We keep losing orders for machine tending, handling and glue laying because we have no arm of our own in the 10 kg class. I want a floor-mounted six-axis robot arm that carries 10 kg and reaches 1900 mm from the base axis to the wrist centre. The load's centre may sit 100 mm ahead of the tool face and 50 mm off its axis. Customers turn it between two machines, so the base must swing at least 300° in all. The three big axes need 120°/s or better, the wrist axes 250°/s, and it should come back to the same spot within 0.1 mm.

It bolts to the plinths our customers already have: four M16 bolts on a 320 mm square. Grippers are the usual ISO 9409-1-50-4-M6 pattern. Air and gripper signals have to be available at the elbow. The cabinet exists and stays separate (six servo drives, three at 400 V and three at 200 V), so all cables end at the base. The air is dusty with some splashing coolant, so IP54. Keep the arm under 280 kg, because that's what the customers' lifting gear handles comfortably. People will drive it into its end stops. When they do, I want the three big axes back in work without taking the arm apart.

We'd build about 300 a year and I'd like the works cost of the arm, without the cabinet, under 9,000 dollars. You know the shop: sand castings, one machining centre, and a turning and grinding section. Remember that the only mill that takes anything near a metre long is the router, and it won't hold a bearing fit.

## Design

**What the brief asks of each axis**

The worst case at rest is the arm stretched out level, with the load's centre 100 mm ahead of the tool face. My link masses are estimates: lower arm 50 kg, elbow 27, forearm 18, wrist 3.3.

- J2 (shoulder): 50 × 0.35 + 27 × 0.85 + 18 × 1.4 + 3.3 × 1.75 + 10 × 1.94 = 91 kg m, or 890 N m.
- J3 (elbow): 27 × 0.1 + 18 × 0.65 + 3.3 × 1.0 + 10 × 1.19 = 30 kg m, or 290 N m.
- J4 and J5: the load sits 206 mm off the axis, 98 N × 0.206 m = 20 N m, plus about 1 for the wrist itself.
- J6: 98 N × 0.05 m = 5 N m.
- J1 lifts nothing, but must start and stop about 155 kg m².

**1. An open chain with a motor at each joint**

The lengths are 175 mm from J1 forward to J2, 750 to J3, 190 up to the forearm axis and 970 to the wrist centre. Reach is 175 + 750 + √(970² + 190²) = 1913 mm.

The alternative is a parallel link, with the J3 motor down at the shoulder. That motor weighs 6.7 kg, so moving it saves 6.7 × 9.81 × 0.75 = 49 N m, about 5% of J2's load. For that we would buy a rod, two more bearing points and less room to fold back. A balancer loses too, because a 3 kW motor holds the 890 N m without one.

**2. Iron up to the elbow, aluminium beyond it**

Base, turret and lower arm are ductile iron, which is over twice as stiff as aluminium. From the elbow outward every kilogram loads J2 and J3, so those castings are A356.

All are sand cast. A lower arm milled from solid would start as a 945 × 247 × 98 block of about 160 kg, for a piece of about 36 kg. At 300 a year and this cost aim, neither that nor die-casting tools can pay.

**3. A lower arm that the shop can finish**

The arm is 108 + 750 + 87 = 945 mm long, so only the router takes it. I therefore ask little of the router: it roughs the hubs. The fits that carry the joints are two shallow pilots, 4 mm deep, with their faces, and these are ground; the pin holes are made in a jig. Turned about a hub the arm would swing 1.7 m, so the grinder needs a planetary spindle; whether ours has one must be settled. The arm hangs on one side of both joints, so both pilots face one way. A forked arm would need bores in line across a gap.

**4. Drives**

| Axis | Needs at rest | Motor × ratio × efficiency | Reducer rating |
|---|---|---|---|
| J1 | – | 7 × 128.6 × 0.8 = 720 N m | 980 |
| J2 | 890 | 9.5 × 145.6 × 0.8 = 1107 | 1225 |
| J3 | 290 | 4.8 × 121 × 0.8 = 465 | 412 |
| J4 | 21 | 1.27 × 100 × 0.7 = 89 | 39 |
| J5 | 21 | 0.64 × 100 × 0.7 = 45 | 34 |
| J6 | 5 | 0.32 × 50 × 0.7 = 11 | 16 |

J1 to J3 use cycloidal reducers, whose main bearings also carry the joints. The wrist axes use light strain-wave sets. At J1's peak of 2150 N m, 155 kg m² reaches 150°/s in 0.19 s. The J2 motor turns at 3400 rpm for 140°/s, and those of J4 and J5 at 5000 rpm for 300°/s. Their limits are 4500 and 6000.

**5. Keeping the centre of J1 and J4 free for cables**

A motor on the J1 axis would block the way up, so it stands beside the axis. A 24-tooth pinion drives an 84-tooth wheel on a hollow reducer, and a fixed sleeve with a 50 mm bore leads the harness through. J4 has a pair of 28 and 56 teeth, and a tube of 21 mm bore that turns with the forearm.

The J4 gear set has no output bearing. One crossed roller bearing, 80 × 120 × 16, carries the forearm. I estimate 700 N m on it at J3's peak, against 2080 allowed. A spacer and a shim are ground to each bearing, so that both rings are nipped by 0.01 to 0.03 mm.

**6. A slim wrist**

The J5 motor lies back in the fork and drives by a toothed belt, 32 to 40 teeth. On the J5 axis its 102 mm length would stand out beside the reducer, where belt and cover take 37. The J6 motor lies inside the tilt housing. The forearm is three castings on spigots (extension, tube and fork), so each is short enough to bore at both ends.

**7. Stops that bend and are replaced from outside**

At full speed and reach J1 carries ½ × 155 × 2.62² = 530 J. A rigid stop would pass that into the castings. The stop is a finger of 20 mm S355 plate. At the 400 MPa usual for such plate (the standard's minimum is 345), its root yields at 400 × 20 × 25.3² / 4 = 1280 N m. Bending through 24° takes 1280 × 0.42 = 537 J. The drive alone pushes 2150 / 0.147 = 14.6 kN, well below the 43 kN that bends it. But in a crash that push adds up to 14.6 kN × 12 mm = 175 J, and the rotor adds more. The finger must grow, or a sharper bend be shown to hold.

J3 has a similar finger. J2 has a pressed post with two M8 threads for a puller. Both must be sized for their drive's push too. All three can be reached with the arm standing.

**8. Cables, air and sealing**

- Between a clamp under the base deck and one on the turret, 0.96 m of harness lies free. J1's 170° each way is 177° a metre, and the torsion cable allows 360.
- J4 twists its leads by 295° a metre. A flat coil under the far wrist cover takes J5's 125° at 160.
- Two 34 mm conduits carry the leads outside the shoulder and elbow. Couplers at the elbow and wrist let one length be changed alone. An air fitting and a 12-pin socket sit on the elbow.
- Covers close on rubber or foam gaskets, and J1, J4 and J5 have lip seals. J2, J3 and J6 rely on their bought reducers. The 3 mm gap under the turret stays open, and the bowl behind it drains through two 10 mm holes.

**Making**

- Housings and arm links: sand cast with 3 mm of machining stock, milled, bored and painted. Draft is 1 to 3° on most faces.
- Gears: 16MnCr5, turned, hobbed, case-hardened, bores ground.
- Hub, sleeve, tube, trunnion and spacer: C45, turned, with running surfaces and close fits ground.
- J4 nose, J6 plate and J6 nose: turned 6061.
- Tool flange (C45), J2 stop (S355) and two cable bushes (acetal): turned.
- Plates, brackets, straps, gaskets and the two stop fingers: laser-cut.
- Bought: motors with brakes and encoders, reducers, bearings, seals, belt, pulleys, connectors and three M12 lifting eyes.

**Assembly and service**

1. Screw the J1 stop to the base. Build the J1 reducer into the turret, lower the turret on and bolt the carrier from below.
2. Fit the sleeve, harness clamps (loose until step 6), J1 drive and lifting eyes.
3. Fit the J2 reducer and motor, press in the J2 stop, then bolt on the lower arm and the J3 stop.
4. Build the elbow with the J3 and J4 drives on the bench and bolt it to the arm.
5. Add extension and tube, draw the wrist's leads through them, then add the wrist, built complete on the bench.
6. Lay the rest of the harness with its conduits, close the clamps on it, then add covers, connector box and bottom cover. Fill with grease and master the axes with pin gauges.

The J2 and J3 input gears are screwed to their motor shafts, so either motor comes out with the arm still bolted up. The arm must be propped first, because the brake is in the motor.

**Check against the brief**

- 10 kg with the offset centre: met at rest on every axis. J2 is tightest, at 890 of 1100 N m. Torque and heat over a working cycle are still to be worked out.
- Reach 1900 mm: met, 1913.
- Base swing 300°: met, 340. The stop meets at 171° each way.
- Speeds: met by ratio and motor limit. The slowest big axis makes 140°/s (120 asked), the slowest wrist axes 300 (250).
- Return within 0.1 mm: to be tested. Backlash in the J1 gear pair, 0.12 mm at 84 mm radius, is worth about 0.08 mm at the tool when a point is approached from both sides. The reducers' own play comes on top. That is the weak spot: the usual arc minute in J1's reducer is 0.6 mm at the tool. So 0.1 mm can hold only where a point is always approached from the same side, which is how ISO 9283 measures it. Customers must be told so.
- Plinth and tool pattern: met, four M16 on a 320 mm square and four M6 on a 50 mm circle.
- Air and signals at the elbow: met, a 6 mm line and 12 pins.
- Cables end at the base: met, at its connector plate, with J1 to J3 on 400 V and J4 to J6 on 200.
- IP54: to be tested, above all at the turret gap and at J6. The reducers of J1, J2, J3 and J6 must be ordered with output seals, and the elbow's conduit, open at its lower end, needs a grommet.
- Under 280 kg: to be weighed. I budgeted 220, but the links add up to about 250.
- Stops renewed without dismantling: met by layout for the fingers of J1 and J3. Pulling the J2 post and pressing in a new one on a standing robot is to be tested, and so is the bending of all three, once they are sized for the drive's push. The post's 0.04 mm press grips at some 50 kN, so a press frame or a lighter fit with a screw has to be designed.
- 9,000 dollars: not costed. Sand castings, laser-cut stops and catalogue drives serve it, but all must be priced before release.

Two costs I accept: the thick spots of the castings need chills and extra risers, and the nine diamond pins that clock the reducers must be ordered with p6 shanks.

design.py (build123d, millimetres) builds the pieces and their assembly, and ends with product, the parts list, where each made piece names the folder of its shop programs. Its other words: bodies: what moves as one, the first standing still; joins: how the copies of a body hold; joints: a tree, each at 0 in the pose drawn; couples: gears, screws, belts and cables; cables: drawn only; order: each copy with the way it comes from, and how far; show: about six seconds of the product at work; stands: false if it is held, hung or bolted down; mounted: what a wall, door or bench holds; carries: the load of its use; yearly: how many are made in a year; spec: the ratings, loads, sizes and flows of such a product; drives: what moves each axis; tools: tool points with their payload; unit: two parts of one bought reducer or screw. Part 1 of 5:

FILE: design.py
"""Six-axis industrial robot arm, 10 kg payload, 1900 mm reach."""

import math
from bisect import bisect
from collections import namedtuple
from functools import cache
from itertools import accumulate

from build123d import *


# ---------------------------------------------------------------- axes
J2_X, J2_Z = 175, 455  # shoulder axis, ahead of J1 and above the floor
ARM = 750  # J2 to J3
OFFSET = 190  # J3 to the forearm's axis
FOREARM = 970  # J3 to the wrist centre, along the forearm
FLANGE = 100  # wrist centre to the tool face
LEAN, RISE = 28.5, 30  # the lower arm leans back, the forearm rises

SHOULDER = Pos(J2_X, 0, J2_Z) * Rot(0, -LEAN, 0)  # the lower arm's frame: z along the arm
FORE = SHOULDER * Pos(0, 0, ARM) * Rot(0, LEAN - RISE, 0) * Pos(0, 0, OFFSET)  # elbow and forearm: x along J4
WRIST = FORE * Pos(FOREARM, 0, 0)  # tilt housing and flange: x along J6

# ---------------------------------------------------------------- shop standards
STOCK = 3  # machining stock on castings
DRAFT = 1.5
SLOT_CUTTER = 8
FIT = 0.04  # play of a pilot in its bore
JOINT_PLAY = 0.12  # of the pilots between the forearm's pieces
SLEEVE_PRESS, TUBE_PRESS = 0.06, 0.03  # interference of the two ground tubes
JOURNAL_FIT = 0.02  # m5, in a ball bearing's inner ring
SLIP_FIT, RING_NIP = 0.01, 0.02  # g5 in the crossed roller bearing, and by how much its rings are clamped
GAUGE_D, GAUGE_DEPTH = 5, 8  # reamed holes for the pins of the mastering gauges
PLUG_M, PLUG_PITCH = 10, 1  # grease ports
GASKET, GASKET_SET = 1, 0.85  # sheet, and the gap that it is squeezed to
FOAM, FOAM_SET, SPACER_D = 3, 2, 10  # likewise; a spacer round each screw sets the gap
Thread = namedtuple("Thread", "pitch drill clear spot head key")
METRIC = {3: Thread(0.5, 2.5, 3.4, 6.5, 5.5, 2.5), 4: Thread(0.7, 3.3, 4.5, 8, 7, 3), 5: Thread(0.8, 4.2, 5.5, 10, 8.5, 4), 6: Thread(1, 5, 6.6, 11, 10, 5),
          8: Thread(1.25, 6.8, 9, 15, 13, 6), 10: Thread(1.5, 8.5, 11, 18, 16, 8), 12: Thread(1.75, 10.2, 13.5, 20, 18, 10), 16: Thread(2, 14, 18, 26, 24, 14)}

# ---------------------------------------------------------------- bought drives, to catalogue sizes
Motor = namedtuple("Motor", "side plate pilot pilot_h pcd screw holes shaft shaft_l collar key end_screw body length lead", defaults=[-1])
J1_MOTOR = Motor(130, 12, 110, 6, 145, 8, 4, 22, 55, 4, 6, 6, 174, 180)
J2_MOTOR = Motor(130, 12, 110, 6, 145, 8, 4, 22, 55, 4, 6, 6, 142, 190)
J3_MOTOR = Motor(110, 12, 95, 5, 130, 8, 4, 19, 55, 4, 6, 6, 136, 175, 1)
J4_MOTOR = Motor(60, 7, 50, 3, 70, 4, 4, 14, 30, 3, 5, 5, 90, 108)
J5_MOTOR = Motor(60, 7, 50, 3, 70, 4, 4, 14, 30, 1, 5, 0, 84, 102)
J6_MOTOR = Motor(40, 6, 30, 3, 46, 4, 2, 8, 25, 1, 3, 3, 80, 97)
# Reducers stand on the seat of their flange, the output above it and the spigot below.
# Diameters and ratings are those of each size class; heights and hole patterns are one maker's choice
Reducer = namedtuple("Reducer", "flange flange_t body body_h spigot spigot_h out out_h pcd holes screw out_screw")
J1_REDUCER = Reducer(250, 22, 200, 53, 200, 15, 176, 60, 232, 12, 10, 12)
J2_REDUCER = Reducer(222, 18, 190, 46, 190, 20, 160, 52, 206, 16, 8, 10)
J3_REDUCER = Reducer(190, 18, 150, 46, 160, 20, 130, 52, 175, 16, 8, 8)
J4_REDUCER = Reducer(110, 9, 76, 9, 90, 27.5, 88, 15.5, 102, 12, 4, 5)  # it has no output bearing of its own
J5_REDUCER = Reducer(93, 8, 72, 26, 72, 12, 54, 29, 82, 6, 5, 6)
J6_REDUCER = Reducer(79, 8, 60, 26, 62, 12, 45, 29, 71, 6, 4, 4)
CARRIER_RING = {J1_REDUCER: 100, J2_REDUCER: 60, J3_REDUCER: 40}  # O-rings, inside the bolt circles
OUT_PILOT, OUT_PILOT_H = {J4_REDUCER: 46, J5_REDUCER: 20}, 4  # spigots on two outputs
# One dowel clocks the case of each reducer and one its output; half of each lies on either side of the joint
Dowel = namedtuple("Dowel", "d length r angle")
CASE_DOWEL = {J1_REDUCER: Dowel(8, 20, 116, 0), J2_REDUCER: Dowel(6, 16, 103, 0), J3_REDUCER: Dowel(6, 16, 87.5, 0),
              J4_REDUCER: Dowel(4, 8, 51, 0), J5_REDUCER: Dowel(4, 8, 41, 0), J6_REDUCER: Dowel(4, 8, 35.5, 60)}
OUT_DOWEL = {J1_REDUCER: Dowel(10, 20, 70, 20), J2_REDUCER: Dowel(10, 20, 60, 96), J3_REDUCER: Dowel(8, 20, 48, 96),
             J4_REDUCER: Dowel(4, 8, 28.5, 15), J5_REDUCER: Dowel(4, 8, 20.5, 22.5), J6_REDUCER: Dowel(4, 8, 18, 270)}
# Those of J1 to J4 and of the J5 case stand far from a close pilot and are diamond pins: the head touches on two lands, across the radius, and is free along it
DIAMOND_PLAY, DIAMOND_LAND, DIAMOND_WAIST, DIAMOND_SUNK = 0.05, 0.18, 0.7, 0.5  # land and waist in diameters; the shank ends so far under the joint's face
DIAMOND_PRESS = 0.02  # p6, which keeps the lands from turning
Bearing = namedtuple("Bearing", "bore outside width")
J1_BEARING, J4_BEARING, J5_BEARING = Bearing(75, 95, 10), Bearing(80, 120, 16), Bearing(40, 52, 7)
Seal = namedtuple("Seal", "bore outside width")
J4_SEAL, J5_SEAL = Seal(90, 110, 8), Seal(55, 65, 7)
Gear = namedtuple("Gear", "module teeth")
J1_PINION, J1_WHEEL = Gear(2, 24), Gear(2, 84)
J4_PINION, J4_WHEEL = Gear(1.5, 28), Gear(1.5, 56)
BACKLASH = 0.06
BELT_PITCH, BELT_TEETH, BELT_W, MOTOR_TEETH, DRIVEN_TEETH = 3, 140, 9, 32, 40
BELT_CENTRES = 155.95
# The stops of J1 to J3 are of mild steel. Each takes the energy of links, payload and rotor at full speed and reach by bending, at 400 MPa and hardening to 520;
# the drive's peak torque alone doesn't fold it. Each can be seen and renewed from outside, with the robot standing
STOP_T, STOP_SEAT = 20, 10  # plate of the two fingers, and what is left of it under their screws

# ---------------------------------------------------------------- base
DRUM_R, DRUM_H, DRUM_WALL = 180, 160, 12
FOOT, FOOT_R, FOOT_H, FOOT_SPOT = 160, 39, 28, 46  # floor bolts M16 on a 320 square
PAD_OUT, PAD_X, PAD_W, PAD_H, PAD_HOLES = 190, 57, 30, 54, (15, 40)  # datum pads round the drum
NECK_X, NECK_W, NECK_H = -215, 268, 134
DECK_UNDER, DECK_TOP = 84, 105  # the deck that carries J1
BOTTOM_D, BOTTOM_T, BOTTOM_SUNK, BOTTOM_PCD = 346, 3, 9, 310
ROOM_R, TUNNEL_W, TUNNEL_FLOOR, TUNNEL_ROOF = 164, 168, 16, 120  # the cable room and its way to the box
BASE_EARTH = (0, 46)
# The J1 stop is a finger that reaches in through a notch of the drum. Its 1280 N m take 530 J in 12 mm and 24 degrees, at 43 to 55 kN;
# that puts 45 kN on each of its screws, which shear at 62 kN
J1_STOP_R, J1_STOP_Z, J1_STOP_NOTCH = 147, 140, 40
J1_STOP_TIP, J1_STOP_ROOT, J1_STOP_NECK, J1_STOP_FOOT, J1_STOP_PITCH = 130, 183, (20, 26), (30, 108), 80
BOWL_FLOOR, BOWL_DRAINS, BOWL_DRAIN_D = 100, (-30, 30), 10  # what gets in under the turret runs out on the far side
GREASE_WELL, GREASE_DRAIN, HOSE_D = (94, 2), (0, -42), 8  # the outlet under the J1 reducer
HARNESS_X, HARNESS_TOP, HARNESS_D, HARNESS_GROOVE = -118, 64, 52, 3  # the harness is clamped in a groove under the deck, ahead of its loop
LOOP_R, LOOP_BEND, LOOP_TURN = 116, 48, 20  # the loop's radius, that of its bends, and its slant where it rises
J1_GAUGE_Z = (146, 184)  # in the base and in the turret
BOX_X, BOX_W, BOX_Z0, BOX_Z1, BOX_WALL = -300, 280, 5, 136, 6
BOX_FRONT = NECK_X - GASKET_SET
PLATE_T, BOX_MOUTH = 10, (232, 96, 10)  # connector plate
SLEEVE_D, SLEEVE_BORE, SLEEVE_SEAT, SLEEVE_SEAT_L, SLEEVE_TOP = 60, 50, 62, 16, 244
BUSH_D, BUSH_BORE, BUSH_L, BUSH_RIM, BUSH_PRESS = 54, 47, 15, 5, 0.1  # keeps the leads off the sleeve
GROMMET_T, GROMMET_PRESS, GROMMET_GRIP = 5, 0.6, 0.5
CLAMP_SET = 8  # both harness clamps hold two grommets, with their slits staggered; the turret's squeezes them to this
EARTH_D = 4.5
LEADS = {  # diameter, and the radius and angle of its hole in the two harness clamps
    "J1 power": (10, 17.5, 100), "J1 encoder": (6, 17.5, 64), "J2 power": (10, 17.5, 28), "J2 encoder": (6, 17.5, -8),
    "J3 power": (7, 17.5, -44), "J3 encoder": (6, 17.5, -80), "J4 power": (5, 17.5, 172), "J4 encoder": (5, 7, 180),
    "J5 power": (5, 7, 108), "J5 encoder": (5, 7, 36), "J6 power": (5, 7, -36), "J6 encoder": (5, 7, -108),
    "user": (6, 17.5, -116), "air": (6, 17.5, -152), "arm earth": (EARTH_D, 17.5, 136)}

# ---------------------------------------------------------------- turret
TURRET_Z, J1_SEAT, TURRET_DECK, DOME_TOP, GEAR_ROOF = 163, 165, 197, 245, 233
J1_GEAR_Z, J1_MOTOR_Z, J1_MOTOR_ANGLE = 208, 262, 110
J1_BEARING_Z, J1_SEAL_Z = 223, 233.5  # the upper bearing of the centre gear, and the seal over it
CLAMP_Z, CLAMP_SIZE, CLAMP_HOLES, CLAMP_BORE = 256, (74, 66, 9), (28, 24), 48  # the turret's harness clamp roofs the sleeve
SHOULDER_R = 119
CASE_Y, MOTOR_Y = -50, -2  # seats of reducer and motor, at shoulder and elbow alike
WELL_X, WELL_Y = 46, -42  # the turret is open behind and beyond these
SIDE_PAD_Y = -181
EYE_X, EYE_Y, EYE_Z = -70, -60, 326
# Three M12 eyes stand round the centre of gravity of the folded robot (J2 back, J3 down to their ends); the near one takes 185 kg of the 340 that DIN 580 allows.
REAR_EYE, FRONT_EYE, EYE_TURNS = (-134, 78, 203), (70, 125, 262), (0, -50, 50)
# The J2 stop is a post with a hammer head, whose ends the arm's two lugs meet square. Its 1460 N m take 400 J in 8 mm and 14 degrees, at 46 to 50 kN
J2_STOP, J2_STOP_TILT = (102, -74, 322), 20
J2_STOP_D, J2_STOP_IN, J2_STOP_OUT, J2_STOP_PRESS = 28, 45, 28, 0.04
J2_STOP_HEAD, J2_STOP_PITCH = (58, 30, 22), 22
HUB_GAUGE_Y, ARM_GAUGE_Y = -18, -109  # mastering holes of J2 and J3
GUIDE_Y, GUIDE_Z, GUIDE_STRAPS = -3, 199, (-178, -152)
BRACKET_T, SIDE_BRACKET_T = 3, 5
SIDE_STRAP, SIDE_STRAP_ANGLE = (-10, 266), 44
# z, back, front, near, far, fullness (far, near), parting
TURRET_ROWS = [(TURRET_Z - STOCK, -179, 179, -179, 179, (2, 2), 0), (190, -177, 181, -175, 176, (2, 2), 0), (214, -152, 189, -156, 160, (2.1, 2), 0),
               (242, -130, 202, -127, 128, (2.3, 2.2), 0), (280, -112, 224, -98, 90, (2.7, 2.6), 0), (322, -58, 250, -72, 60, (3, 3.2), 0),
               (378, 28, 279, -48, 40, (3.6, 4.2), 0), (420, 53, 292, -43, 32, (4.5, 5), 0), (447, 56, 294, -43, 30, (5, 5), 0),
               (J2_Z + SHOULDER_R, 56, 294, -43, 30, (5, 5), 0)]

# ---------------------------------------------------------------- lower arm
HUB2_R, HUB3_R = 108, 87
ARM_BACK_R, ARM_FRONT_R = 3400, 800  # the two long flanks
ARM_IN, ARM_PARTING, ARM_END, ARM_CROWN = -80, -112, -150, -175
ARM_CHAMFER, ARM_WALL = 18, 8
POCKET_FLOOR = -126
POCKET2 = [(0, 0, 86), (-35, 130, 45)]
POCKET3 = [(0, ARM, 66), (-36, 668, 44)]
ARM_STRAPS = [(-35, 145), (-36, 655)]
WINDOW_D, ARM_WINDOWS = 56, [(-48, 300), (-47, 490)]  # core windows on the inner side
ARM_EARTH = (-64, -154, 306)  # a boss inside the arm, behind the lower window
FRONT_LUG, REAR_LUG = [(40, 111), (83, 111), (97, 128), (90, 161), (30, 165)], [(-139, 97), (-95, 84), (-95, 144), (-135, 144)]
LUG_IN, LUG_OUT = 12, 18  # from the parting
HUB_RECESS, HUB_RELIEF = 4, 1  # the seats of the two carriers, and the relief in their middles
# The J3 stop is a finger on the arm's inner side. Its 490 N m take 124 J in 10 mm and 14 degrees, at 12 to 16 kN, which is 80 MPa in the elbow's pegs
J3_STOP_R, J3_STOP_ANGLE = 119, -114.5
J3_STOP_HEAD, J3_STOP_ROOT, J3_STOP_NECK, J3_STOP_FOOT, J3_STOP_PITCH = (30, 26), 165, (12, 16), (36, 78), 46

# ---------------------------------------------------------------- elbow and J4 drive
ELBOW_R, ELBOW_FAR = 98, 56
FRONT_PEG, PEG_D, PEG_ROOT_D, PEG_H = (118, -20), 30, 44, 76  # stops the forearm's fall
REAR_PEG_R, REAR_PEG_ANGLE = 119, 130  # stops its rise
ELBOW_FRONT, J4_SEAT, J4_MOTOR_X = 196, 212, 150
BARREL_R, BARREL_BACK, BARREL_ROOM = 76, 118, 60
MOTOR_WAY, MOTOR_COLLAR_X, MOTOR_COLLAR_T = (70, 71), 120, 6  # the way of the J4 motor, and the foam that shuts it
J4_DRAIN_Z, J4_FILL_X, J4_FILL_ANGLE, J4_GAUGE_X = -87, 223.5, 40, (225, 277)
CASE_PILOT, CASE_PILOT_H = 124, 5
NOSE_R, NOSE_STEP, NOSE_FRONT, NOSE_PCD = 81, 238, 254, 136
COVER_Y, COVER_PLATE_T, COVER_H, COVER_Z = -84, 6, 28, 33
COVER_BACK, COVER_FRONT, COVER_BACK_H, COVER_FRONT_H, COVER_BEVEL = 62, 255, 62, 46, 19
CONDUIT_D, CONDUIT_ENTRY = 34, (160, 38)
FITTING_M, FITTING_RIM, FITTING_L, FITTING_SOCKET = 40, 3, 16, 13  # the conduit's fitting lies inside the cover
COUPLER, COUPLER_FOOT, COUPLER_HOLES, COUPLER_LEAD_H = (32, 16, 12), 2, [(-19.5, 0), (19.5, 0)], 7  # plugs of the wrist harness
HUB_R, HUB_WEB = 75, 20.5
TUBE_D, TUBE_BORE, TUBE_BACK = 25, 21, 140  # cable tube

# ---------------------------------------------------------------- forearm
EXTENSION_X, TUBE_X, FORK_X = 265, 432, 660  # where each piece begins
JOINT_PCD, JOINT_PILOT, JOINT_T, PILOT_H = 126, 90, 14.5, 4
NECK_R, NECK_FLANGE, NECK_FLANGE_T, NECK_BOLTS, NECK_PILOT, NECK_T = 44, 104, 24, 38.5, 76, 17
SEAT_STOCK, SEAT_W = 1.5, 8  # the seat of each flange screw is milled from the side
MARK_X, MARK_R, MARK_PITCH, END_MARK_X, END_MARK_R = 7, 78, 15, TUBE_X - 14, 80  # zero-mark pads on the near rib
WASHER = {8: (8.4, 16, 1.6), 10: (10.5, 20, 2)}  # ISO 7089, 300 HV
JOINT_DOWEL, NECK_DOWEL = Dowel(6, 16, JOINT_PCD / 2, 180), Dowel(6, 16, 45, 90)
FORK_W, FORK_H, FORK_GAP, FORK_CROTCH = 64, 56, 46, 865  # half sizes, and where the cheeks begin
FORK_BACK, FORK_TIP = 670, 1031
FORK_MID = (FORK_BACK + FORK_TIP) // 2
COVER_SCREWS_X, COVER_SCREWS_Z = (694, 798, 899, 1000), 46
COVER_LOW, COVER_HIGH, COVER_WALL, COVER_SEAT = 20, 37, 4, 9
FORK_GROMMET_X, FORK_GROMMET_D, FORK_GROMMET_PCD = 666, 64, 20
J5_OUT_Y = -34
MOTOR_PLATE_T = 4

# ---------------------------------------------------------------- wrist
TILT_FRONT, TILT_TAIL, TILT_R, TILT_FAR, TILT_PILOT = 38, -84, 43.5, 43, 58
J6_SEAT, J6_MOTOR_X, J6_NOSE = 56, 32, 81
TILT_WEB, TILT_HUB_R = 7, 37
TRUNNION_BORE, TRUNNION_SEAT, TRUNNION_FLANGE, TRUNNION_T = 30, J5_SEAL.bore, 80, 5
LINER_BORE, LINER_FLANGE, LINER_T, LINER_PRESS = 25, 84, 4.5, 0.1  # keeps the J6 motor's tails off the trunnion and its screws
COIL_Y, COIL_R, COIL_STEP, COIL_BEND, COIL_TURNS = 79, 18.5, 3, 20, 3  # their spare turns under the far cover
TIES_Z, TIE_W, TIE_T, TIE_GRIP = (56, 66), 3.6, 1.1, 0.3  # where they are tied to the motor, from its flange
TOOL_D, TOOL_BORE, TOOL_WEB = 90, 8, 4
TOOL_PCD, TOOL_PILOT, TOOL_RECESS, TOOL_PILOT_H = 50, 63, 31.5, 6.5  # ISO 9409-1-50-4-M6: both pilots are 6 long beside their chamfers
STRAP_T, STRAP_W, STRAP_EAR, STRAP_FOOT, STRAP_CORNER, STRAP_GRIP = 2, 20, 12, 18, 7, 1  # a saddle's holes and ends lie so far beyond what it holds


# ================================================================ planes, patterns and plain shapes
def top(z, x=0, y=0):
    return Plane((x, y, z), (1, 0, 0), (0, 0, 1))


def under(z, x=0, y=0):
    return Plane((x, y, z), (1, 0, 0), (0, 0, -1))


def near(y, x=0, z=0):
    return Plane((x, y, z), (1, 0, 0), (0, -1, 0))


def far(y, x=0, z=0):
    return Plane((x, y, z), (-1, 0, 0), (0, 1, 0))


def front(x, y=0, z=0):
    return Plane((x, y, z), (0, 1, 0), (1, 0, 0))


def back(x, y=0, z=0):
    return Plane((x, y, z), (0, -1, 0), (-1, 0, 0))


def polar(r, angle):
    return r * math.cos(math.radians(angle)), r * math.sin(math.radians(angle))


def radial(plane, r, angle):
    """Looks outward from the plane's normal, at that radius and angle; its X runs round the axis."""
    way = lambda turn: plane.from_local_coords(Vector(*polar(1, turn))) - plane.origin
    return Plane(plane.origin + way(angle) * r, way(angle + 90), way(angle))


def ring(pcd, count, start=0):
    return [polar(pcd / 2, start + 360 * k / count) for k in range(count)]


def corners(a, b):
    return [(a, b), (-a, b), (-a, -b), (a, -b)]


def on(plane, spots):
    return [plane.from_local_coords(Vector(*spot)) for spot in spots]


def places(plane, points):
    """Where the points fall on the plane, each as a place that looks the plane's way."""
    return [plane.location * Pos(p.X, p.Y) for p in (plane.to_local_coords(Vector(q)) for q in points)]


def outline(points, r=0):
    """A polygon with round corners; a third number gives a corner its own radius."""
    edges, ends = [], []
    for before, here, after in zip([points[-1], *points], points, [*points[1:], points[0]]):
        p, radius = Vector(*here[:2]), here[2] if len(here) > 2 else r
        u, v = (Vector(*before[:2]) - p).normalized(), (Vector(*after[:2]) - p).normalized()
        half = math.radians(u.get_angle(v)) / 2
        ends.append((p + u * (radius / math.tan(half)), p + v * (radius / math.tan(half))))
        if radius:
            edges.append(Edge.make_three_point_arc(ends[-1][0], p + (u + v).normalized() * (radius / math.sin(half) - radius), ends[-1][1]))
    edges += [Edge.make_line(a[1], b[0]) for a, b in zip(ends, [*ends[1:], ends[0]]) if (a[1] - b[0]).length > 1e-6]
    return upright(Face(Wire(edges)))


def upright(face):
    return face if face.normal_at().Z > 0 else -face


def oblong(w, h, r=0, at=(0, 0)):
    return outline([(at[0] + a, at[1] + b) for a, b in corners(w / 2, h / 2)], r)


def disc(d, at=(0, 0)):
    return Face(Wire.make_circle(d / 2, top(0, *at)))


def wrapped(circles):
    """The outline of a band round circles (x, y, r), taken anticlockwise."""
    pairs = list(zip(circles, [*circles[1:], circles[0]]))
    turns = [math.degrees(math.atan2(b[1] - a[1], b[0] - a[0]) - math.acos((a[2] - b[2]) / math.dist(a[:2], b[:2]))) for a, b in pairs]
    rim = lambda c, turn: Vector(*c[:2]) + Vector(*polar(c[2], turn))
    edges = []
    for (a, b), last, turn in zip(pairs, [turns[-1], *turns], turns):
        edges += [Edge.make_three_point_arc(rim(a, last), rim(a, last + (turn - last) % 360 / 2), rim(a, turn)), Edge.make_line(rim(a, turn), rim(b, turn))]
    return upright(Face(Wire(edges)))


def prism(plane, face, low, high, draft=0):
    """The face carried along the plane's normal; with draft it narrows as it rises from low."""
    base, way = face.moved(Pos(0, 0, low)), Vector(0, 0, high - low)
    solid = Solid.extrude_taper(base if high > low else -base, way, draft) if draft else Solid.extrude(base, way)
    return solid.moved(plane.location)


def slab(plane, face, below, above, edge=0, draft=DRAFT):
    """A body that is drawn from the sand both ways from the plane, with round edges at its two faces."""
    halves = [prism(Plane.XY, face, 0, h, draft) for h in (above, -below)]
    if edge:
        halves = [half.fillet(edge, half.faces().sort_by(Axis.Z)[end].edges()) for half, end in zip(halves, (-1, 0))]
    return halves[0].fuse(halves[1]).clean().solid().moved(plane.location)


def boss(plane, face, height, edge=0, draft=3):
    """A drafted pad that rises from the plane."""
    solid = prism(Plane.XY, face, 0, height, draft)
    return (solid.fillet(edge, solid.faces().sort_by(Axis.Z)[-1].edges()) if edge else solid).moved(plane.location)


def spun(plane, profile, r=0):
    """A profile of (radius, height) or (radius, height, corner radius), revolved about the plane's normal."""
    return Solid.revolve(Plane.XZ * outline(profile, r), 360, Axis.Z).moved(plane.location)


def rod(plane, d, low, high):
    return Solid.make_cylinder(d / 2, high - low, plane.offset(low))


def blended(main, other, r, above=-1000):
    """Two bodies as one, with a fillet where they meet."""
    both = main + other
    return both.fillet(r, [e for e in new_edges(main, other, combined=both) if max(v.Z for v in e.vertices()) > above])


def tapered(plane, levels):
    """A ruled body through outlines at their heights."""
    return Solid.make_loft([face.outer_wire().moved(Pos(0, 0, h)) for h, face in levels], ruled=True).moved(plane.location)


# ================================================================ flowing bodies, lofted through rows
def section(x, y0, y1, z0, z1, n, mid, slope):
    """The outline across X at x: y0 to y1 wide at height mid, z0 to z1 high. n: how full it is above and below. Both halves lean in by slope."""
    y, half, edges = (y0 + y1) / 2, (y1 - y0) / 2, []
    for high, power in zip((z1 - mid, z0 - mid), n):
        lean = min(slope * abs(high), 0.6 * half)
        turns = [k * math.pi / 400 for k in range(401)]
        rise = [abs(math.sin(t)) ** (2 / power) if 0 < k < 400 else 0 for k, t in enumerate(turns)]
        fine = [Vector(x, y + (half - lean * r) * math.copysign(abs(math.cos(t)) ** (2 / power), math.cos(t)), mid + high * r) for t, r in zip(turns, rise)]
        run = [0, *accumulate((b - a).length for a, b in zip(fine, fine[1:]))]
        spots = [(bisect(run, s := run[-1] * k / 12) - 1, s) for k in range(1, 12)]
        points = [fine[0], *(fine[i] + (fine[i + 1] - fine[i]) * ((s - run[i]) / (run[i + 1] - run[i])) for i, s in spots), fine[-1]]
        ways = [Vector(0, -lean, way * high).normalized() * (run[-1] / 12) for way in (1, -1)]
        edges.append(Edge.make_spline(points, ways, parameters=list(range(13)), scale=False))
    return Wire(edges)


def barrel_end(row, depth):
    """Rows that close a body over depth, as a barrel about Z."""
    x, y0, y1, z0, z1, n, mid = row
    y, rows = (y0 + y1) / 2, []
    for f in (1, 0.99, 0.97, 0.93, 0.87, 0.8, 0.7, 0.6, 0.5, 0.4, 0.3, 0.2, 0.12):
        fz = 1 - (1 - f) ** 4 * 1.3
        rows.append((x - depth * (1 - math.sqrt(1 - f * f)), y + (y0 - y) * f, y + (y1 - y) * f, mid + (z0 - mid) * fz, mid + (z1 - mid) * fz, n, mid))
    return rows


def even(rows):
    """Rows at even steps, on curves that pass through the given ones and never overshoot them."""
    flat = [(*r[:5], *r[5], r[6]) for r in rows]
    steps = [math.hypot(b[0] - a[0], max(abs(v - u) for u, v in zip(a[1:5], b[1:5]))) for a, b in zip(flat, flat[1:])]
    rates = [[(v - u) / h for u, v in zip(a, b)] for a, b, h in zip(flat, flat[1:], steps)]
    slopes = [rates[0], *([2 * p * q / (p + q) if p * q > 0 else 0 for p, q in zip(a, b)] for a, b in zip(rates, rates[1:])), rates[-1]]
    out, count = [], min(max(round(sum(steps) / 18), 12), 40)
    for i in range(count):
        s, k = i * sum(steps) / (count - 1), 0
        while k < len(steps) - 1 and s > steps[k]:
            s, k = s - steps[k], k + 1
        t, h = s / steps[k], steps[k]
        r = [(1 + 2 * t) * (1 - t) ** 2 * a + t * (1 - t) ** 2 * h * p + t * t * (3 - 2 * t) * b + t * t * (t - 1) * h * q for a, b, p, q in zip(flat[k], flat[k + 1], slopes[k], slopes[k + 1])]
        out.append((*r[:5], (r[5], r[6]), r[7]))
    return out


def body(plane, rows, wall=0, barrel=0):
    """A smooth solid along the plane's X through rows; with wall, the room inside it."""
    if wall:
        slope = lambda k, i: (rows[min(k + 1, len(rows) - 1)][i] - rows[max(k - 1, 0)][i]) / (rows[min(k + 1, len(rows) - 1)][0] - rows[max(k - 1, 0)][0])
        rows = [(r[0], *(r[i] + wall * math.hypot(1, slope(k, i)) * (1 if i % 2 else -1) for i in range(1, 5)), *r[5:]) for k, r in enumerate(rows)]
    rows = even(rows[:-1] + barrel_end(rows[-1], barrel) if barrel else rows)
    beside = [(rows[max(k - 1, 0)], rows[min(k + 1, len(rows) - 1)]) for k in range(len(rows))]
    steep = [min(math.hypot(1, max(abs(b[1] - a[1]), abs(b[2] - a[2])) / (b[0] - a[0])), 4) for a, b in beside]
    return Solid.make_loft([plane * section(*r, math.tan(math.radians(1.1)) * s) for r, s in zip(rows, steep)])


# ================================================================ machined features; each plane looks toward the tool
def cut(*shapes):
    add(list(shapes), mode=Mode.SUBTRACT)


def faced(plane, w, h, over=STOCK + 3):
    """A flat, w by h about the plane's origin."""
    cut(prism(plane, oblong(w, h, 10), 0, over))


def around(plane, island, rim, over):
    """A flat that is cut down to the plane between an island and the rim."""
    cut(prism(plane, Face(rim.outer_wire(), [island.outer_wire()]), 0, over))


def bore(plane, d, depth, lead=0, over=1):
    """A round seat with a flat floor, and a lead-in chamfer at its mouth."""
    mouth = [(d / 2, -lead), (d / 2 + lead, 0), (d / 2 + lead, over)] if lead else [(d / 2, over)]
    cut(spun(plane, [(0, -depth), (d / 2, -depth), *mouth, (0, over)]))


def spigot(plane, d, height, across):
    """A face that is cut down to the plane round a chamfered pilot."""
    cut(spun(plane, [(d / 2, 0), (across / 2, 0), (across / 2, height + STOCK + 1), (0, height + STOCK + 1), (0, height), (d / 2 - 0.8, height), (d / 2, height - 0.8)]))


def drilled(plane, points, m, depth, sunk=0, spot=None):
    """Clearance holes for screws whose heads bear on the plane; sunk: how high the counterbore rises."""
    r, s = METRIC[m].clear / 2, (spot or METRIC[m].spot) / 2
    hole = spun(Plane.XY, [(0, -depth - 0.5 - 0.364 * r), (r, -depth - 0.5), *([(r, 0), (s, 0), (s, sunk), (0, sunk)] if sunk else [(r, 1), (0, 1)])])
    cut(*[hole.moved(place) for place in places(plane, points)])


def tapped(plane, points, m, depth, pitch=None, pilot=None, over=1):
    """Threads of that depth; the tap drill runs on for three pitches, or to pilot."""
    r = (m - pitch if pitch else METRIC[m].drill) / 2
    deep = pilot or depth + 3 * (pitch or METRIC[m].pitch)
    hole = spun(Plane.XY, [(0, -deep - 0.364 * r), (r, -deep), (r, -depth), (m / 2, -depth), (m / 2, over), (0, over)])
    cut(*[hole.moved(place) for place in places(plane, points)])


def reamed(plane, points, d, depth):
    hole = spun(Plane.XY, [(0, -depth - 0.182 * d), (d / 2, -depth), (d / 2, 1), (0, 1)])
    cut(*[hole.moved(place) for place in places(plane, points)])


def pierced(plane, points, d, depth):
    """Plain drilled passages."""
    hole = spun(Plane.XY, [(0, -depth - 0.182 * d), (d / 2, -depth), (d / 2, 1), (0, 1)])
    cut(*[hole.moved(place) for place in places(plane, points)])


def slotted(plane, length, width, over):
    """A slot along the plane's X, whose floor is the plane; the cutter rounds its ends beyond that length."""
    cut(prism(plane, oblong(length + SLOT_CUTTER, width, SLOT_CUTTER / 2), 0, over))


def line_bored(plane, d, depth):
    """Brings a bore to size from the side of another one that it must be in line with."""
    cut(rod(plane, d, -depth, 1))


def dowel_spot(dowel):
    return [polar(dowel.r, dowel.angle)]


def dowel_hole(plane, pattern, dowel, depth=None):
    """In the plane; pattern is the plane that the dowel's place is given in."""
    reamed(plane, on(pattern, dowel_spot(dowel)), dowel.d, depth or dowel.length / 2 + 1)


def gauge_hole(plane):
    reamed(plane, [plane.origin], GAUGE_D, GAUGE_DEPTH)


def grease_port(plane, points, pilot):
    tapped(plane, points, PLUG_M, 10, PLUG_PITCH, pilot=pilot)


def turned(plane, outside, inside):
    """A turned body: both profiles are (diameter, height), from the lower end to the upper."""
    add(spun(plane, [(d / 2, h) for d, h in outside + inside[::-1]]))


def gear_outline(gear):
    """Involute teeth, 20 degrees, with a tooth on +X."""
    pitch, angle = gear.module * gear.teeth / 2, math.radians(20)
    base, tip, root = pitch * math.cos(angle), pitch + gear.module, pitch - 1.25 * gear.module
    involute = lambda r: math.tan(a := math.acos(min(base / r, 1))) - a
    half = lambda r: math.degrees((math.pi * gear.module / 2 - BACKLASH) / (2 * pitch) + involute(pitch) - involute(r))
    start = max(base, root)
    radii = [start + (tip - start) * f for f in (0, 0.15, 0.4, 0.7, 1)]
    edges, step = [], 360 / gear.teeth
    for k in range(gear.teeth):
        at = lambda r, turn: Vector(*polar(r, k * step + turn))
        edges += [Edge.make_spline([at(r, side * half(r)) for r in radii]) for side in (-1, 1)]
        edges += [Edge.make_line(at(root, side * half(root)), at(start, side * half(root))) for side in (-1, 1) if start > root]
        edges += [Edge.make_three_point_arc(at(tip, -half(tip)), at(tip, 0), at(tip, half(tip))),
                  Edge.make_three_point_arc(at(root, half(root)), at(root, step / 2), at(root, step - half(root)))]
    return upright(Face(Wire(edges)))


def tip_d(gear):
    return gear.module * (gear.teeth + 2)


def toothed(gear, low, high):
    cut(prism(Plane.XY, Face(disc(tip_d(gear) + 4).outer_wire(), [gear_outline(gear).outer_wire()]), low, high))


def keyway(width, to, low, high):
    cut(prism(Plane.XY, oblong(to, width, at=(to / 2, 0)), low - 1, high + 1))


# ================================================================ seats and hole patterns that two pieces share
def motor_holes(motor):
    return ring(motor.pcd, motor.holes, 45)


def case_holes(reducer):
    return ring(reducer.pcd, reducer.holes, 180 / reducer.holes)


def strap_holes(d):
    return [(0, side * (d / 2 + STRAP_EAR)) for side in (-1, 1)]


def three_groups(outer, inner, spread, start):
    return [polar(r, start + 120 * k + turn) for k in range(3) for r, turn in ((outer, -spread), (outer, 0), (outer, spread), (inner, -0.7 * spread), (inner, 0.7 * spread))]


def centres(pinion, wheel):
    return pinion.module * (pinion.teeth + wheel.teeth) / 2


OUT_HOLES = {J1_REDUCER: ring(140, 9), J2_REDUCER: three_groups(68, 49, 18, 36), J3_REDUCER: three_groups(52, 36, 20, 36),
             J4_REDUCER: ring(57, 12), J5_REDUCER: ring(32, 8), J6_REDUCER: ring(22, 6)}
J1_UNIT = under(J1_SEAT).rotated((0, 0, J1_MOTOR_ANGLE))
J1_CARRIER = under(J1_SEAT)
J1_MOTOR_SEAT = top(J1_MOTOR_Z, *polar(centres(J1_PINION, J1_WHEEL), J1_MOTOR_ANGLE))
J2_UNIT, J2_MOTOR_SEAT = near(CASE_Y, J2_X, J2_Z), far(MOTOR_Y, J2_X, J2_Z)
J3_UNIT, J3_MOTOR_SEAT = near(CASE_Y, 0, -OFFSET), far(MOTOR_Y, 0, -OFFSET)
J2_CARRIER, J3_CARRIER = near(CASE_Y), near(CASE_Y, 0, ARM)
CARRIER_Y = CASE_Y - J2_REDUCER.out_h
J4_UNIT, J4_MOTOR_SEAT = front(J4_SEAT), back(J4_MOTOR_X, 0, -centres(J4_PINION, J4_WHEEL))
J5_UNIT = far(J5_OUT_Y - J5_REDUCER.out_h, FOREARM)
J5_MOTOR_SEAT = far(-FORK_W, FOREARM - BELT_CENTRES)
J5_BEARING_Y = TILT_FAR - J5_SEAL.width - J5_BEARING.width
J6_UNIT, J6_MOTOR_SEAT = front(J6_SEAT), Plane((J6_MOTOR_X, 0, 0), (0, 0, 1), (-1, 0, 0))

BOX_MID = (BOX_Z0 + BOX_Z1) / 2
BOX_BOLTS = on(back(0, 0, BOX_MID), corners(100, 38))
PLATE_SCREWS = on(back(0, 0, BOX_MID), corners(124, 51) + [(0, 55), (0, -55)])
BOTTOM_SCREWS = on(Plane.XY, ring(BOTTOM_PCD, 8, -135)[:7])
STRAP_HOLES = strap_holes(CONDUIT_D)
HARNESS_SEAT = under(HARNESS_TOP - HARNESS_GROOVE, HARNESS_X)
CLAMP_SCREWS = on(Plane.XY, corners(*CLAMP_HOLES))
J1_STOP_SEAT = top(J1_STOP_Z)
J1_STOP_HOLES = [(-J1_STOP_ROOT - J1_STOP_FOOT[0] / 2, side * J1_STOP_PITCH / 2) for side in (-1, 1)]
J2_STOP_SEAT = near(J2_STOP[1], J2_STOP[0], J2_STOP[2]).rotated((0, J2_STOP_TILT, 0))
J3_STOP_SEAT = Plane((0, ARM_IN + 2, ARM), near(0).from_local_coords(Vector(*polar(1, J3_STOP_ANGLE))), (0, 1, 0))
J3_STOP_PAD = (J3_STOP_ROOT + J3_STOP_FOOT[0] / 2, J3_STOP_NECK[1] - J3_STOP_FOOT[1] / 2)  # the middle of its foot
J3_STOP_HOLES = [(J3_STOP_PAD[0], J3_STOP_PAD[1] + side * J3_STOP_PITCH / 2) for side in (-1, 1)]
EYES = [top(z, x, y) for x, y, z in ((EYE_X, EYE_Y, EYE_Z), REAR_EYE, FRONT_EYE)]
GUIDE_SEATS = [top(GUIDE_Z + BRACKET_T, x, GUIDE_Y) for x in GUIDE_STRAPS]
SIDE_SEAT = near(SIDE_PAD_Y - SIDE_BRACKET_T, *SIDE_STRAP).rotated((0, -SIDE_STRAP_ANGLE, 0))
SIDE_SCREWS = on(near(0), [(-9, 205), (30, 214)])
ARM_SEATS = [near(POCKET_FLOOR, *at).rotated((0, -90, 0)) for at in ARM_STRAPS]
ARM_EARTH_SEAT = far(ARM_EARTH[1], ARM_EARTH[0], ARM_EARTH[2])
J1_PLUGS = on(Plane.XY, [(-66, 16), (-62, -18)])
HUB_PLUGS = on(near(0), [(0, 0), (0, ARM)])
J4_DRAIN, J4_FILL = front(J4_SEAT, 0, J4_DRAIN_Z), radial(top(J4_FILL_X), NOSE_R, J4_FILL_ANGLE)
NOSE_SCREWS = on(front(0), [polar(NOSE_PCD / 2, a) for a in (15, 65, 115, 165, 220, 320)])
CASE_SCREWS = on(front(0), [(-22, -111), (22, -111)])
JOINT_ANGLES = range(30, 360, 60)
JOINT_SCREWS = on(front(0), [polar(JOINT_PCD / 2, a) for a in JOINT_ANGLES])
NECK_SCREWS = on(front(0), corners(NECK_BOLTS, NECK_BOLTS))
ELBOW_COVER_SCREWS = on(near(0, 0, COVER_Z), [(92, -46), (92, 46), (215, -36), (215, 36)])
ELBOW_PLATE_SCREWS = on(near(0, 0, COVER_Z), [(84, -22), (84, 22), (178, -35), (178, 35)])
ELBOW_WINDOW = oblong(82, 56, 12, (137, COVER_Z + 2))
ELBOW_USER = [far(ELBOW_FAR, 90, z) for z in (64, 36)]
ELBOW_GLAND, GLAND_WAYS = far(ELBOW_FAR, 94, 3), [(-6, 0), (6, 0)]
ELBOW_COUPLERS = [back(J4_MOTOR_X, 0, z) for z in (25, 42)]
WRIST_COUPLERS = [far(FORK_W, 872, z) for z in (8, 26)]
WRIST_COVER_SCREWS = on(near(0), [(x, side * COVER_SCREWS_Z) for x in COVER_SCREWS_X for side in (-1, 1)])
MOTOR_PLATE_SCREWS = on(J5_MOTOR_SEAT, corners(42, 22))
TRUNNION_HOLES = ring(68, 4, 45)
TRUNNION_SCREWS = on(far(0, FOREARM), TRUNNION_HOLES)


# ================================================================ base
def neck_outline(inset=0):
    w = NECK_W / 2 - inset
    return outline([(NECK_X - STOCK - 2, -w, 0), (NECK_X + 12, -w, 14), (-112, 40 - w, 0), (-112, w - 40, 0), (NECK_X + 12, w, 14), (NECK_X - STOCK - 2, w, 0)])


@cache
def base_skin():
    floor = top(-STOCK)
    with BuildPart() as foot:
        add(prism(floor, wrapped([(FOOT, FOOT, FOOT_R), (62, 118, 30), (118, 62, 30)]), 0, 110, 6))
        add(spun(floor.rotated((0, 0, 180)), [(0, -1), (290, -1), (290, 35), (222, 39, 80), (160, 98), (0, 98)]), mode=Mode.INTERSECT)
        fillet([e for e in foot.edges().filter_by(GeomType.BSPLINE) if all(v.Z > 25 and math.hypot(v.X, v.Y) > 159 for v in e.vertices())], 8)
    drum = spun(floor.rotated((0, 0, 180)), [(0, 0), (DRUM_R + 2, 0), (DRUM_R - 1, DRUM_H + STOCK, 3), (0, DRUM_H + STOCK)])
    neck = prism(floor, neck_outline(), 0, NECK_H + STOCK, 1)
    neck = neck.fillet(7, [e for e in neck.faces().sort_by(Axis.Z)[-1].edges() if abs(e.center().Y) > 1])
    neck = blended(drum, neck, 14, above=0)
    for k in range(4):
        drum = blended(drum, foot.part.rotate(Axis.Z, 90 * k), 14, above=0)
    with BuildPart() as skin:
        add(drum + neck)
        pads = [(x, side * (PAD_OUT - 12), PAD_W + 2, 32) for x in (-PAD_X, PAD_X) for side in (-1, 1)] + [(PAD_OUT - 12, 0, 32, PAD_W + 2)]
        add([boss(floor, oblong(w, h, 7, (x, y)), PAD_H + STOCK, 5.5, 1.2) for x, y, w, h in pads])
        add([boss(floor, oblong(38, 20, 8, (-FOOT, side * (FOOT + FOOT_R - 9.5))), 28, 7, 1.2) for side in (-1, 1)])  # earthing pads
        add(boss(top(NECK_H - 4), oblong(56, J1_STOP_FOOT[1] + 10, 6, (NECK_X + 28.5, 0)), J1_STOP_Z + STOCK - NECK_H + 4, 0, 2))  # pad of the J1 stop
        inner = DRUM_R - 1 - DRUM_WALL  # the bowl in which the reducer turns
        bowl = spun(Plane.XY, [(0, DECK_TOP + 4 + STOCK), (98, DECK_TOP + 4 + STOCK, 3), (106, BOWL_FLOOR, 6), (inner - 2, BOWL_FLOOR, 8), (inner + 0.5, DRUM_H + 5), (0, DRUM_H + 5)])
        cut(bowl, prism(top(J1_STOP_Z - 3), oblong(34, J1_STOP_NOTCH, 4, (18 - J1_STOP_ROOT, 0)), 0, 30, -DRAFT))
    return skin.part


def tunnel(roof=TUNNEL_ROOF):
    return oblong(TUNNEL_W, roof - TUNNEL_FLOOR, 14, (0, (TUNNEL_FLOOR + roof) / 2))


@cache
def base_room():
    """The cable room under the deck and the tunnel to the connector box."""
    with BuildPart() as room:
        add(spun(Plane.XY, [(0, -20), (ROOM_R, -20), (ROOM_R, DECK_UNDER + 3, 8), (96, DECK_UNDER + 3, 6), (88, DECK_UNDER - STOCK, 4), (26, DECK_UNDER - STOCK), (26, 125), (0, 125)]))
        cut(*[rod(top(0, p.X * 1.02, p.Y * 1.02), 28, -30, 100) for p in BOTTOM_SCREWS])
        add(prism(back(0), tunnel(DECK_UNDER), 100, 250))
        add(prism(back(0), tunnel(), 184, 250))
        cut(*[rod(Plane(at), 30, -36, 0) for at in on(J1_STOP_SEAT, J1_STOP_HOLES)])  # bosses of the stop's screws
        roof = under(DECK_UNDER + 6)  # the pad of the harness clamp hangs from the deck
        cut(boss(roof, oblong(24, 94, 8, (HARNESS_X, 0)), roof.origin.Z - HARNESS_SEAT.origin.Z + STOCK, 0, 2))
    return room.part

def make_base():
    with BuildPart() as base:
        add(base_skin())
        cut(base_room())
        faced(under(0, -10), 450, 420)
        bore(under(0), BOTTOM_D + 2, BOTTOM_SUNK)
        tapped(under(BOTTOM_SUNK), BOTTOM_SCREWS, 5, 10)
        bore(under(DECK_UNDER - STOCK), 172, STOCK)
        bore(under(DECK_UNDER), SLEEVE_SEAT, SLEEVE_SEAT_L, 1)
        tapped(under(DECK_UNDER), [(*BASE_EARTH, 0)], 5, 8)
        faced(HARNESS_SEAT, 34, 104)
        slotted(under(HARNESS_TOP, HARNESS_X).rotated((0, 0, 90)), HARNESS_D, 2 * GROMMET_T, HARNESS_GROOVE + 1)
        tapped(HARNESS_SEAT, on(HARNESS_SEAT, strap_holes(HARNESS_D)), 5, 10)
        grease_port(under(DECK_UNDER), [(*GREASE_DRAIN, 0)], DECK_TOP - DECK_UNDER)
        faced(top(DECK_TOP + 4), 220, 220)
        bore(top(DECK_TOP + 4), J1_REDUCER.out + FIT, 4, 1)
        bore(top(DECK_TOP), *GREASE_WELL)
        bore(top(DECK_TOP), SLEEVE_D + 0.6, DECK_TOP - DECK_UNDER - SLEEVE_SEAT_L + 1)
        drilled(top(DECK_TOP), on(J1_CARRIER, OUT_HOLES[J1_REDUCER]), 12, DECK_TOP - DECK_UNDER)
        dowel_hole(top(DECK_TOP), J1_CARRIER, OUT_DOWEL[J1_REDUCER])
        faced(top(J1_STOP_Z, -J1_STOP_ROOT - 19), 42, J1_STOP_FOOT[1] + 32)
        tapped(J1_STOP_SEAT, on(J1_STOP_SEAT, J1_STOP_HOLES), 12, 23)
        pierced(far(DRUM_R), [(x, 0, BOWL_FLOOR + BOWL_DRAIN_D / 2 + 0.5) for x in BOWL_DRAINS], BOWL_DRAIN_D, 26)
        gauge_hole(front(DRUM_R - 1, 0, J1_GAUGE_Z[0]))
        drilled(under(0), on(Plane.XY, corners(FOOT, FOOT)), 16, FOOT_H + 2)
        for x, y in corners(FOOT, FOOT):
            bore(top(FOOT_H + 40, x, y), FOOT_SPOT, 40)
        for side, way in ((-1, near), (1, far)):
            for x in (-PAD_X, PAD_X):
                faced(way(side * PAD_OUT, x, PAD_H / 2), 50, 76)
            tapped(way(side * PAD_OUT), on(near(0), [(x, z) for x in (-PAD_X, PAD_X) for z in PAD_HOLES]), 8, 12)
            tapped(way(side * (FOOT + FOOT_R)), [(-FOOT - 6, 0, 12)], 6, 10, over=2)
        faced(front(PAD_OUT, 0, PAD_H / 2), 50, 76)
        tapped(front(PAD_OUT), [(0, 0, z) for z in PAD_HOLES], 8, 12)
        faced(back(NECK_X, 0, BOX_MID), 300, 170)
        tapped(back(NECK_X), BOX_BOLTS, 6, 15)
    return base.part


@cache
def box_skin():
    with BuildPart() as skin:
        add(boss(back(BOX_FRONT + STOCK, 0, BOX_MID), oblong(BOX_W + 3, BOX_Z1 - BOX_Z0 + 3, 10), BOX_FRONT - BOX_X + 2 * STOCK, 0, 1))
    return skin.part


@cache
def box_room():
    """Open at both ends, behind a rim for the plate and a wall for the bolts."""
    plane, depth = back(BOX_FRONT, 0, BOX_MID), BOX_FRONT - BOX_X
    with BuildPart() as room:
        add(prism(plane, oblong(BOX_W - 2 * BOX_WALL, BOX_Z1 - BOX_Z0 - 2 * BOX_WALL, 8), 8, depth - 13))
        fillet(room.edges().filter_by(Plane.YZ), 3)
        add(prism(plane, oblong(TUNNEL_W, 96, 14), -20, 20))
        add(prism(plane, oblong(*BOX_MOUTH), 30, depth + 20))
    return room.part


def make_connector_box():
    with BuildPart() as box:
        add(box_skin())
        cut(box_room())
        faced(front(BOX_FRONT, 0, BOX_MID), 310, 160)
        drilled(front(BOX_FRONT), BOX_BOLTS, 6, 8)
        faced(back(BOX_X, 0, BOX_MID), 310, 160)
        tapped(back(BOX_X), PLATE_SCREWS, 5, 9, pilot=11)
    return box.part


# ================================================================ turret
UPWARD = Plane((0, 0, 0), (0, 0, 1), (0, 1, 0))


def eye_column(seat, y, low):
    """It runs in to y as a rib, and its top is drafted from the parting."""
    at = seat.origin
    column = prism(Plane.XY, wrapped([(at.X, at.Y, 16), (at.X, y, 18)]), low, at.Z + 10)
    return column & slab(near(0), oblong(400, 2 * (at.Z + STOCK + abs(at.Y) * math.tan(math.radians(DRAFT)))), 160, 160)


def eye_post():
    """Stands on the deck, for the rear lifting eye."""
    return boss(EYES[1].offset(-14), disc(36), 14 + STOCK)


@cache
def turret_skin():
    neck = body(UPWARD, TURRET_ROWS, barrel=SHOULDER_R)
    pads = [boss(near(-40), wrapped([(96, 250, 18), (109, 282, 18)]), 90, 3, 2), boss(near(-40), oblong(33, 34, 16, (58, 290)), 78, 3, 2),
            boss(near(-30), wrapped([(-79, 244, 16), (-66, 263, 16)]), 92, 3, 2), boss(near(-40), wrapped([(-16, 286, 16), (-7, 314, 16)]), 72, 3, 2),
            eye_column(EYES[0], -20, 240), eye_column(EYES[2], 60, 215)]
    for pad in pads:  # clamp bosses, and the columns of two lifting eyes
        neck = blended(neck, pad, 4)
    with BuildPart() as skin:
        add(neck)
        add(spun(near(0, J2_X, J2_Z), [(0, 12), (J2_REDUCER.flange / 2 + 3.5, 12), (J2_REDUCER.flange / 2 + 2, STOCK - CASE_Y), (0, STOCK - CASE_Y)]))
        add(boss(near(-80), outline([(-102, TURRET_Z + 2, 5), (69, TURRET_Z + 2, 8), (69, 231, 16), (-30, 231, 10), (-102, 196, 8)]), STOCK - 80 - SIDE_PAD_Y, 0, DRAFT))
        add(boss(J2_STOP_SEAT.offset(-24), oblong(62, 46, 14), 24 + 2, 0, 2))
        add(prism(Plane.XY, oblong(64, 77, 5, (-159, GUIDE_Y + 0.5)), GUIDE_Z + STOCK - 30, GUIDE_Z + STOCK))
        add(boss(front(160), oblong(28, 34, 11, (0, TURRET_Z + 21)), 32, 2, 1))  # zero mark of J1
        add(boss(far(160), oblong(90, 26, 4, (0, TURRET_Z + 17)), 23, 1.5))  # pad for the rating plate
        add(boss(near(-36), outline([(-142, 194), (-72, 194), (-72, 294), (-128, 286, 36)], 8), 22, 5))  # guard beside the cables
    return skin.part


@cache
def turret_well():
    """The open well behind the shoulder, with the hollow of the neck."""
    x, y = J1_MOTOR_SEAT.origin.X, J1_MOTOR_SEAT.origin.Y
    with BuildPart() as well:
        add(prism(top(TURRET_DECK), outline([(-205, WELL_Y), (WELL_X, WELL_Y, 12), (WELL_X, 200), (-205, 200)]), 0, 230))
        add(body(UPWARD, TURRET_ROWS[2:6] + [(334, -40, 257, -66, 55, (3.15, 3.4), 0)], 11))
        cut(spun(Plane.XY, [(0, 190), (110, 190), (108, 226, 10), (92, DOME_TOP, 10), (0, DOME_TOP)]))
        cut(rod(top(0, EYE_X, EYE_Y - 4), 38, 230, 360))
        cut(rod(top(0, FRONT_EYE[0], FRONT_EYE[1] - 2), 36, 205, 275))
        cut(rod(J2_STOP_SEAT, J2_STOP_D + 28, -J2_STOP_IN - 8, 40))
        cut(prism(near(0), oblong(150, 40, 8, (-15, 204)), 156, 190))
        cut(prism(Plane.XY, oblong(80, 100, 8, (-175, GUIDE_Y)), 190, GUIDE_Z + STOCK + 1))
        cut(rod(top(0, x, y), 76, 190, 250))
        cut(prism(Plane.XY, oblong(CLAMP_SIZE[0] + 4, CLAMP_SIZE[1] + 12, 10, (0, 4)), DOME_TOP - 5, CLAMP_Z))
    return well.part


@cache
def motor_pedestal():
    with BuildPart() as pedestal:
        add(tapered(J1_MOTOR_SEAT, [(-70, oblong(84, 84, 38)), (-22, oblong(132, 132, 16)), (STOCK, oblong(132, 132, 16))]))
        add(boss(far(160, J1_MOTOR_SEAT.origin.X, J1_MOTOR_Z - 13), oblong(50, 16, 4), 23, 1.5))  # tooling pad, level with that of the rating plate
    return pedestal.part


@cache
def turret_rooms():
    """The gear room with the groove round it, and the two sides of the shoulder."""
    with BuildPart() as gears:
        add(spun(Plane.XY, [(0, 130), (186, 130), (186, TURRET_Z), (168, TURRET_Z), (166, 186, 6), (135, 186, 6), (133, TURRET_Z), (97, TURRET_Z),
                            (95, 222, 6), (86, GEAR_ROOF, 6), (59, GEAR_ROOF, 3), (57, J1_BEARING_Z - 2, 2), (44, J1_BEARING_Z - 2), (44, GEAR_ROOF - 2),
                            (28, GEAR_ROOF - 2), (28, CLAMP_Z + 1), (0, CLAMP_Z + 1)]))
        cut(rod(top(0, J1_STOP_R), 42, TURRET_Z, 200), rod(EYES[1], 44, -37, 0), prism(Plane.XY, oblong(50, 84, 8, (-160, GUIDE_Y)), TURRET_Z + 14, 200))
        add(spun(J1_MOTOR_SEAT, [(0, -65), (28, -65, 5), (30, -40), (50, -14), (50, STOCK + 1), (0, STOCK + 1)]))
    return gears.part, joint_core(J2_UNIT, J2_REDUCER, J2_MOTOR, 98)


def joint_core(seat, reducer, motor, recess):
    """The room for a reducer's spigot, the motor's pilot and the motor's flange."""
    r, floor, wall = reducer.spigot / 2 - STOCK, -reducer.spigot_h - 7, CASE_Y - MOTOR_Y - STOCK
    return spun(seat, [(0, 25), (r - 1, 25), (r, floor, 4), (motor.pilot / 2 - 4, floor), (motor.pilot / 2 - 4, wall), (recess, wall, 4), (recess - 1, -105), (0, -105)])


def plug_holes(seat, motor):
    return on(seat, ring(motor.side + 26, 2, 90))


def joint_seats(seat, reducer, motor_seat, motor, across):
    """A solid cycloidal reducer on one side and its motor on the other."""
    bore(seat.offset(STOCK), reducer.flange + 10, STOCK, over=16)
    bore(seat, reducer.spigot + FIT, reducer.spigot_h + 1, 1)
    tapped(seat, on(seat, case_holes(reducer)), reducer.screw, 20)
    dowel_hole(seat, seat, CASE_DOWEL[reducer])
    bore(motor_seat.offset(STOCK), across, STOCK, over=8)
    bore(motor_seat, motor.pilot + FIT, 22, 0.8)
    tapped(motor_seat, on(motor_seat, motor_holes(motor)), motor.screw, 15, pilot=17)  # blind, short of the grease room
    tapped(motor_seat, plug_holes(motor_seat, motor), PLUG_M, 12, PLUG_PITCH, pilot=23)  # grease inlet and vent


@cache
def turret_casting():
    with BuildPart() as casting:
        add(turret_skin())
        cut(turret_well())
        add([motor_pedestal(), eye_post()])
        cut(*turret_rooms())
    return casting.part


def make_turret():
    with BuildPart() as turret:
        add(turret_casting())
        bore(under(TURRET_Z), J1_REDUCER.flange + 3, J1_SEAT - TURRET_Z)
        bore(J1_UNIT, J1_REDUCER.spigot + FIT, J1_REDUCER.spigot_h + 1, 1)
        tapped(J1_UNIT, on(J1_UNIT, case_holes(J1_REDUCER)), J1_REDUCER.screw, 21)
        dowel_hole(J1_UNIT, J1_UNIT, CASE_DOWEL[J1_REDUCER])
        bore(under(J1_BEARING_Z - 2), 120, STOCK)
        bore(under(J1_BEARING_Z + 1), J1_BEARING.outside, J1_SEAL_Z - J1_BEARING_Z - 1, 0.8)  # the outer ring floats
        bore(under(J1_SEAL_Z), 80, 8, 0.8)  # seat of the lip seal
        bore(under(J1_SEAL_Z + 8), SLEEVE_D + 4, SLEEVE_TOP - J1_SEAL_Z - 6)
        tapped(top(CLAMP_Z), CLAMP_SCREWS, 5, 9.5, pilot=11)
        gauge_hole(front(192, 0, J1_GAUGE_Z[1]))
        gauge_hole(front(J2_X + SHOULDER_R, HUB_GAUGE_Y, J2_Z))
        tapped(under(TURRET_Z), [(J1_STOP_R, 0, 0)], 16, 28, pilot=32)
        faced(J1_MOTOR_SEAT, 142, 142)
        bore(J1_MOTOR_SEAT, J1_MOTOR.pilot + FIT, 8, 0.8)
        tapped(J1_MOTOR_SEAT, on(J1_MOTOR_SEAT, motor_holes(J1_MOTOR)), J1_MOTOR.screw, 16)
        tapped(top(DOME_TOP), J1_PLUGS, PLUG_M, DOME_TOP - GEAR_ROOF + 2, PLUG_PITCH)  # grease inlet and vent
        for seat in EYES:
            faced(seat, 44, 44)
            tapped(seat, [seat.origin], 12, 24)
        joint_seats(J2_UNIT, J2_REDUCER, J2_MOTOR_SEAT, J2_MOTOR, 184)
        faced(near(SIDE_PAD_Y, -16, 197), 190, 90)
        tapped(near(SIDE_PAD_Y), SIDE_SCREWS, 6, 14)
        tapped(near(SIDE_PAD_Y), on(near(0), [(-47, 182), (52, 182), (52, 210)]), 6, 10)
        bore(J2_STOP_SEAT.offset(STOCK), J2_STOP_D + 14, STOCK, over=12)
        bore(J2_STOP_SEAT, J2_STOP_D, J2_STOP_IN, 1)
        faced(top(GUIDE_Z, sum(GUIDE_STRAPS) / 2, GUIDE_Y + 3), 76, 82)
        tapped(top(GUIDE_Z), [p for seat in GUIDE_SEATS for p in on(seat, STRAP_HOLES)], 5, 11)
    return turret.part


# ================================================================ lower arm
def arm_outline(inset=0):
    """Two hubs, joined by a long convex flank behind and a hollow one in front."""
    def flank(r, side):
        a, b = abs(r + HUB2_R), abs(r + HUB3_R)
        z = (a * a - b * b + ARM * ARM) / (2 * ARM)
        centre = Vector(math.sqrt(a * a - z * z), z)
        touch = [hub + (centre - hub).normalized() * (side * (radius - inset)) for hub, radius in ((Vector(0, 0), HUB2_R), (Vector(0, ARM), HUB3_R))]
        return touch[0], centre - Vector(abs(r) + side * inset, 0), touch[1]
    fore, aft = flank(ARM_FRONT_R, 1), flank(-ARM_BACK_R, -1)
    arcs = [fore, (fore[2], (0, ARM + HUB3_R - inset), aft[2]), aft[::-1], (aft[0], (0, inset - HUB2_R), fore[0])]
    return upright(Face(Wire([Edge.make_three_point_arc(*arc) for arc in arcs])))


def arm_crown(inset=0):
    """All that lies behind the arm's bowed outer face."""
    low, high = -HUB2_R - 10, ARM + HUB3_R + 10
    edges = [Edge.make_three_point_arc((ARM_END + inset, low), (ARM_CROWN + inset, (low + high) / 2), (ARM_END + inset, high))]
    edges += Wire.make_polygon([(ARM_END + inset, high), (0, high), (0, low), (ARM_END + inset, low)], close=False).edges()
    return prism(front(0), Face(Wire(edges)), -200, 200)
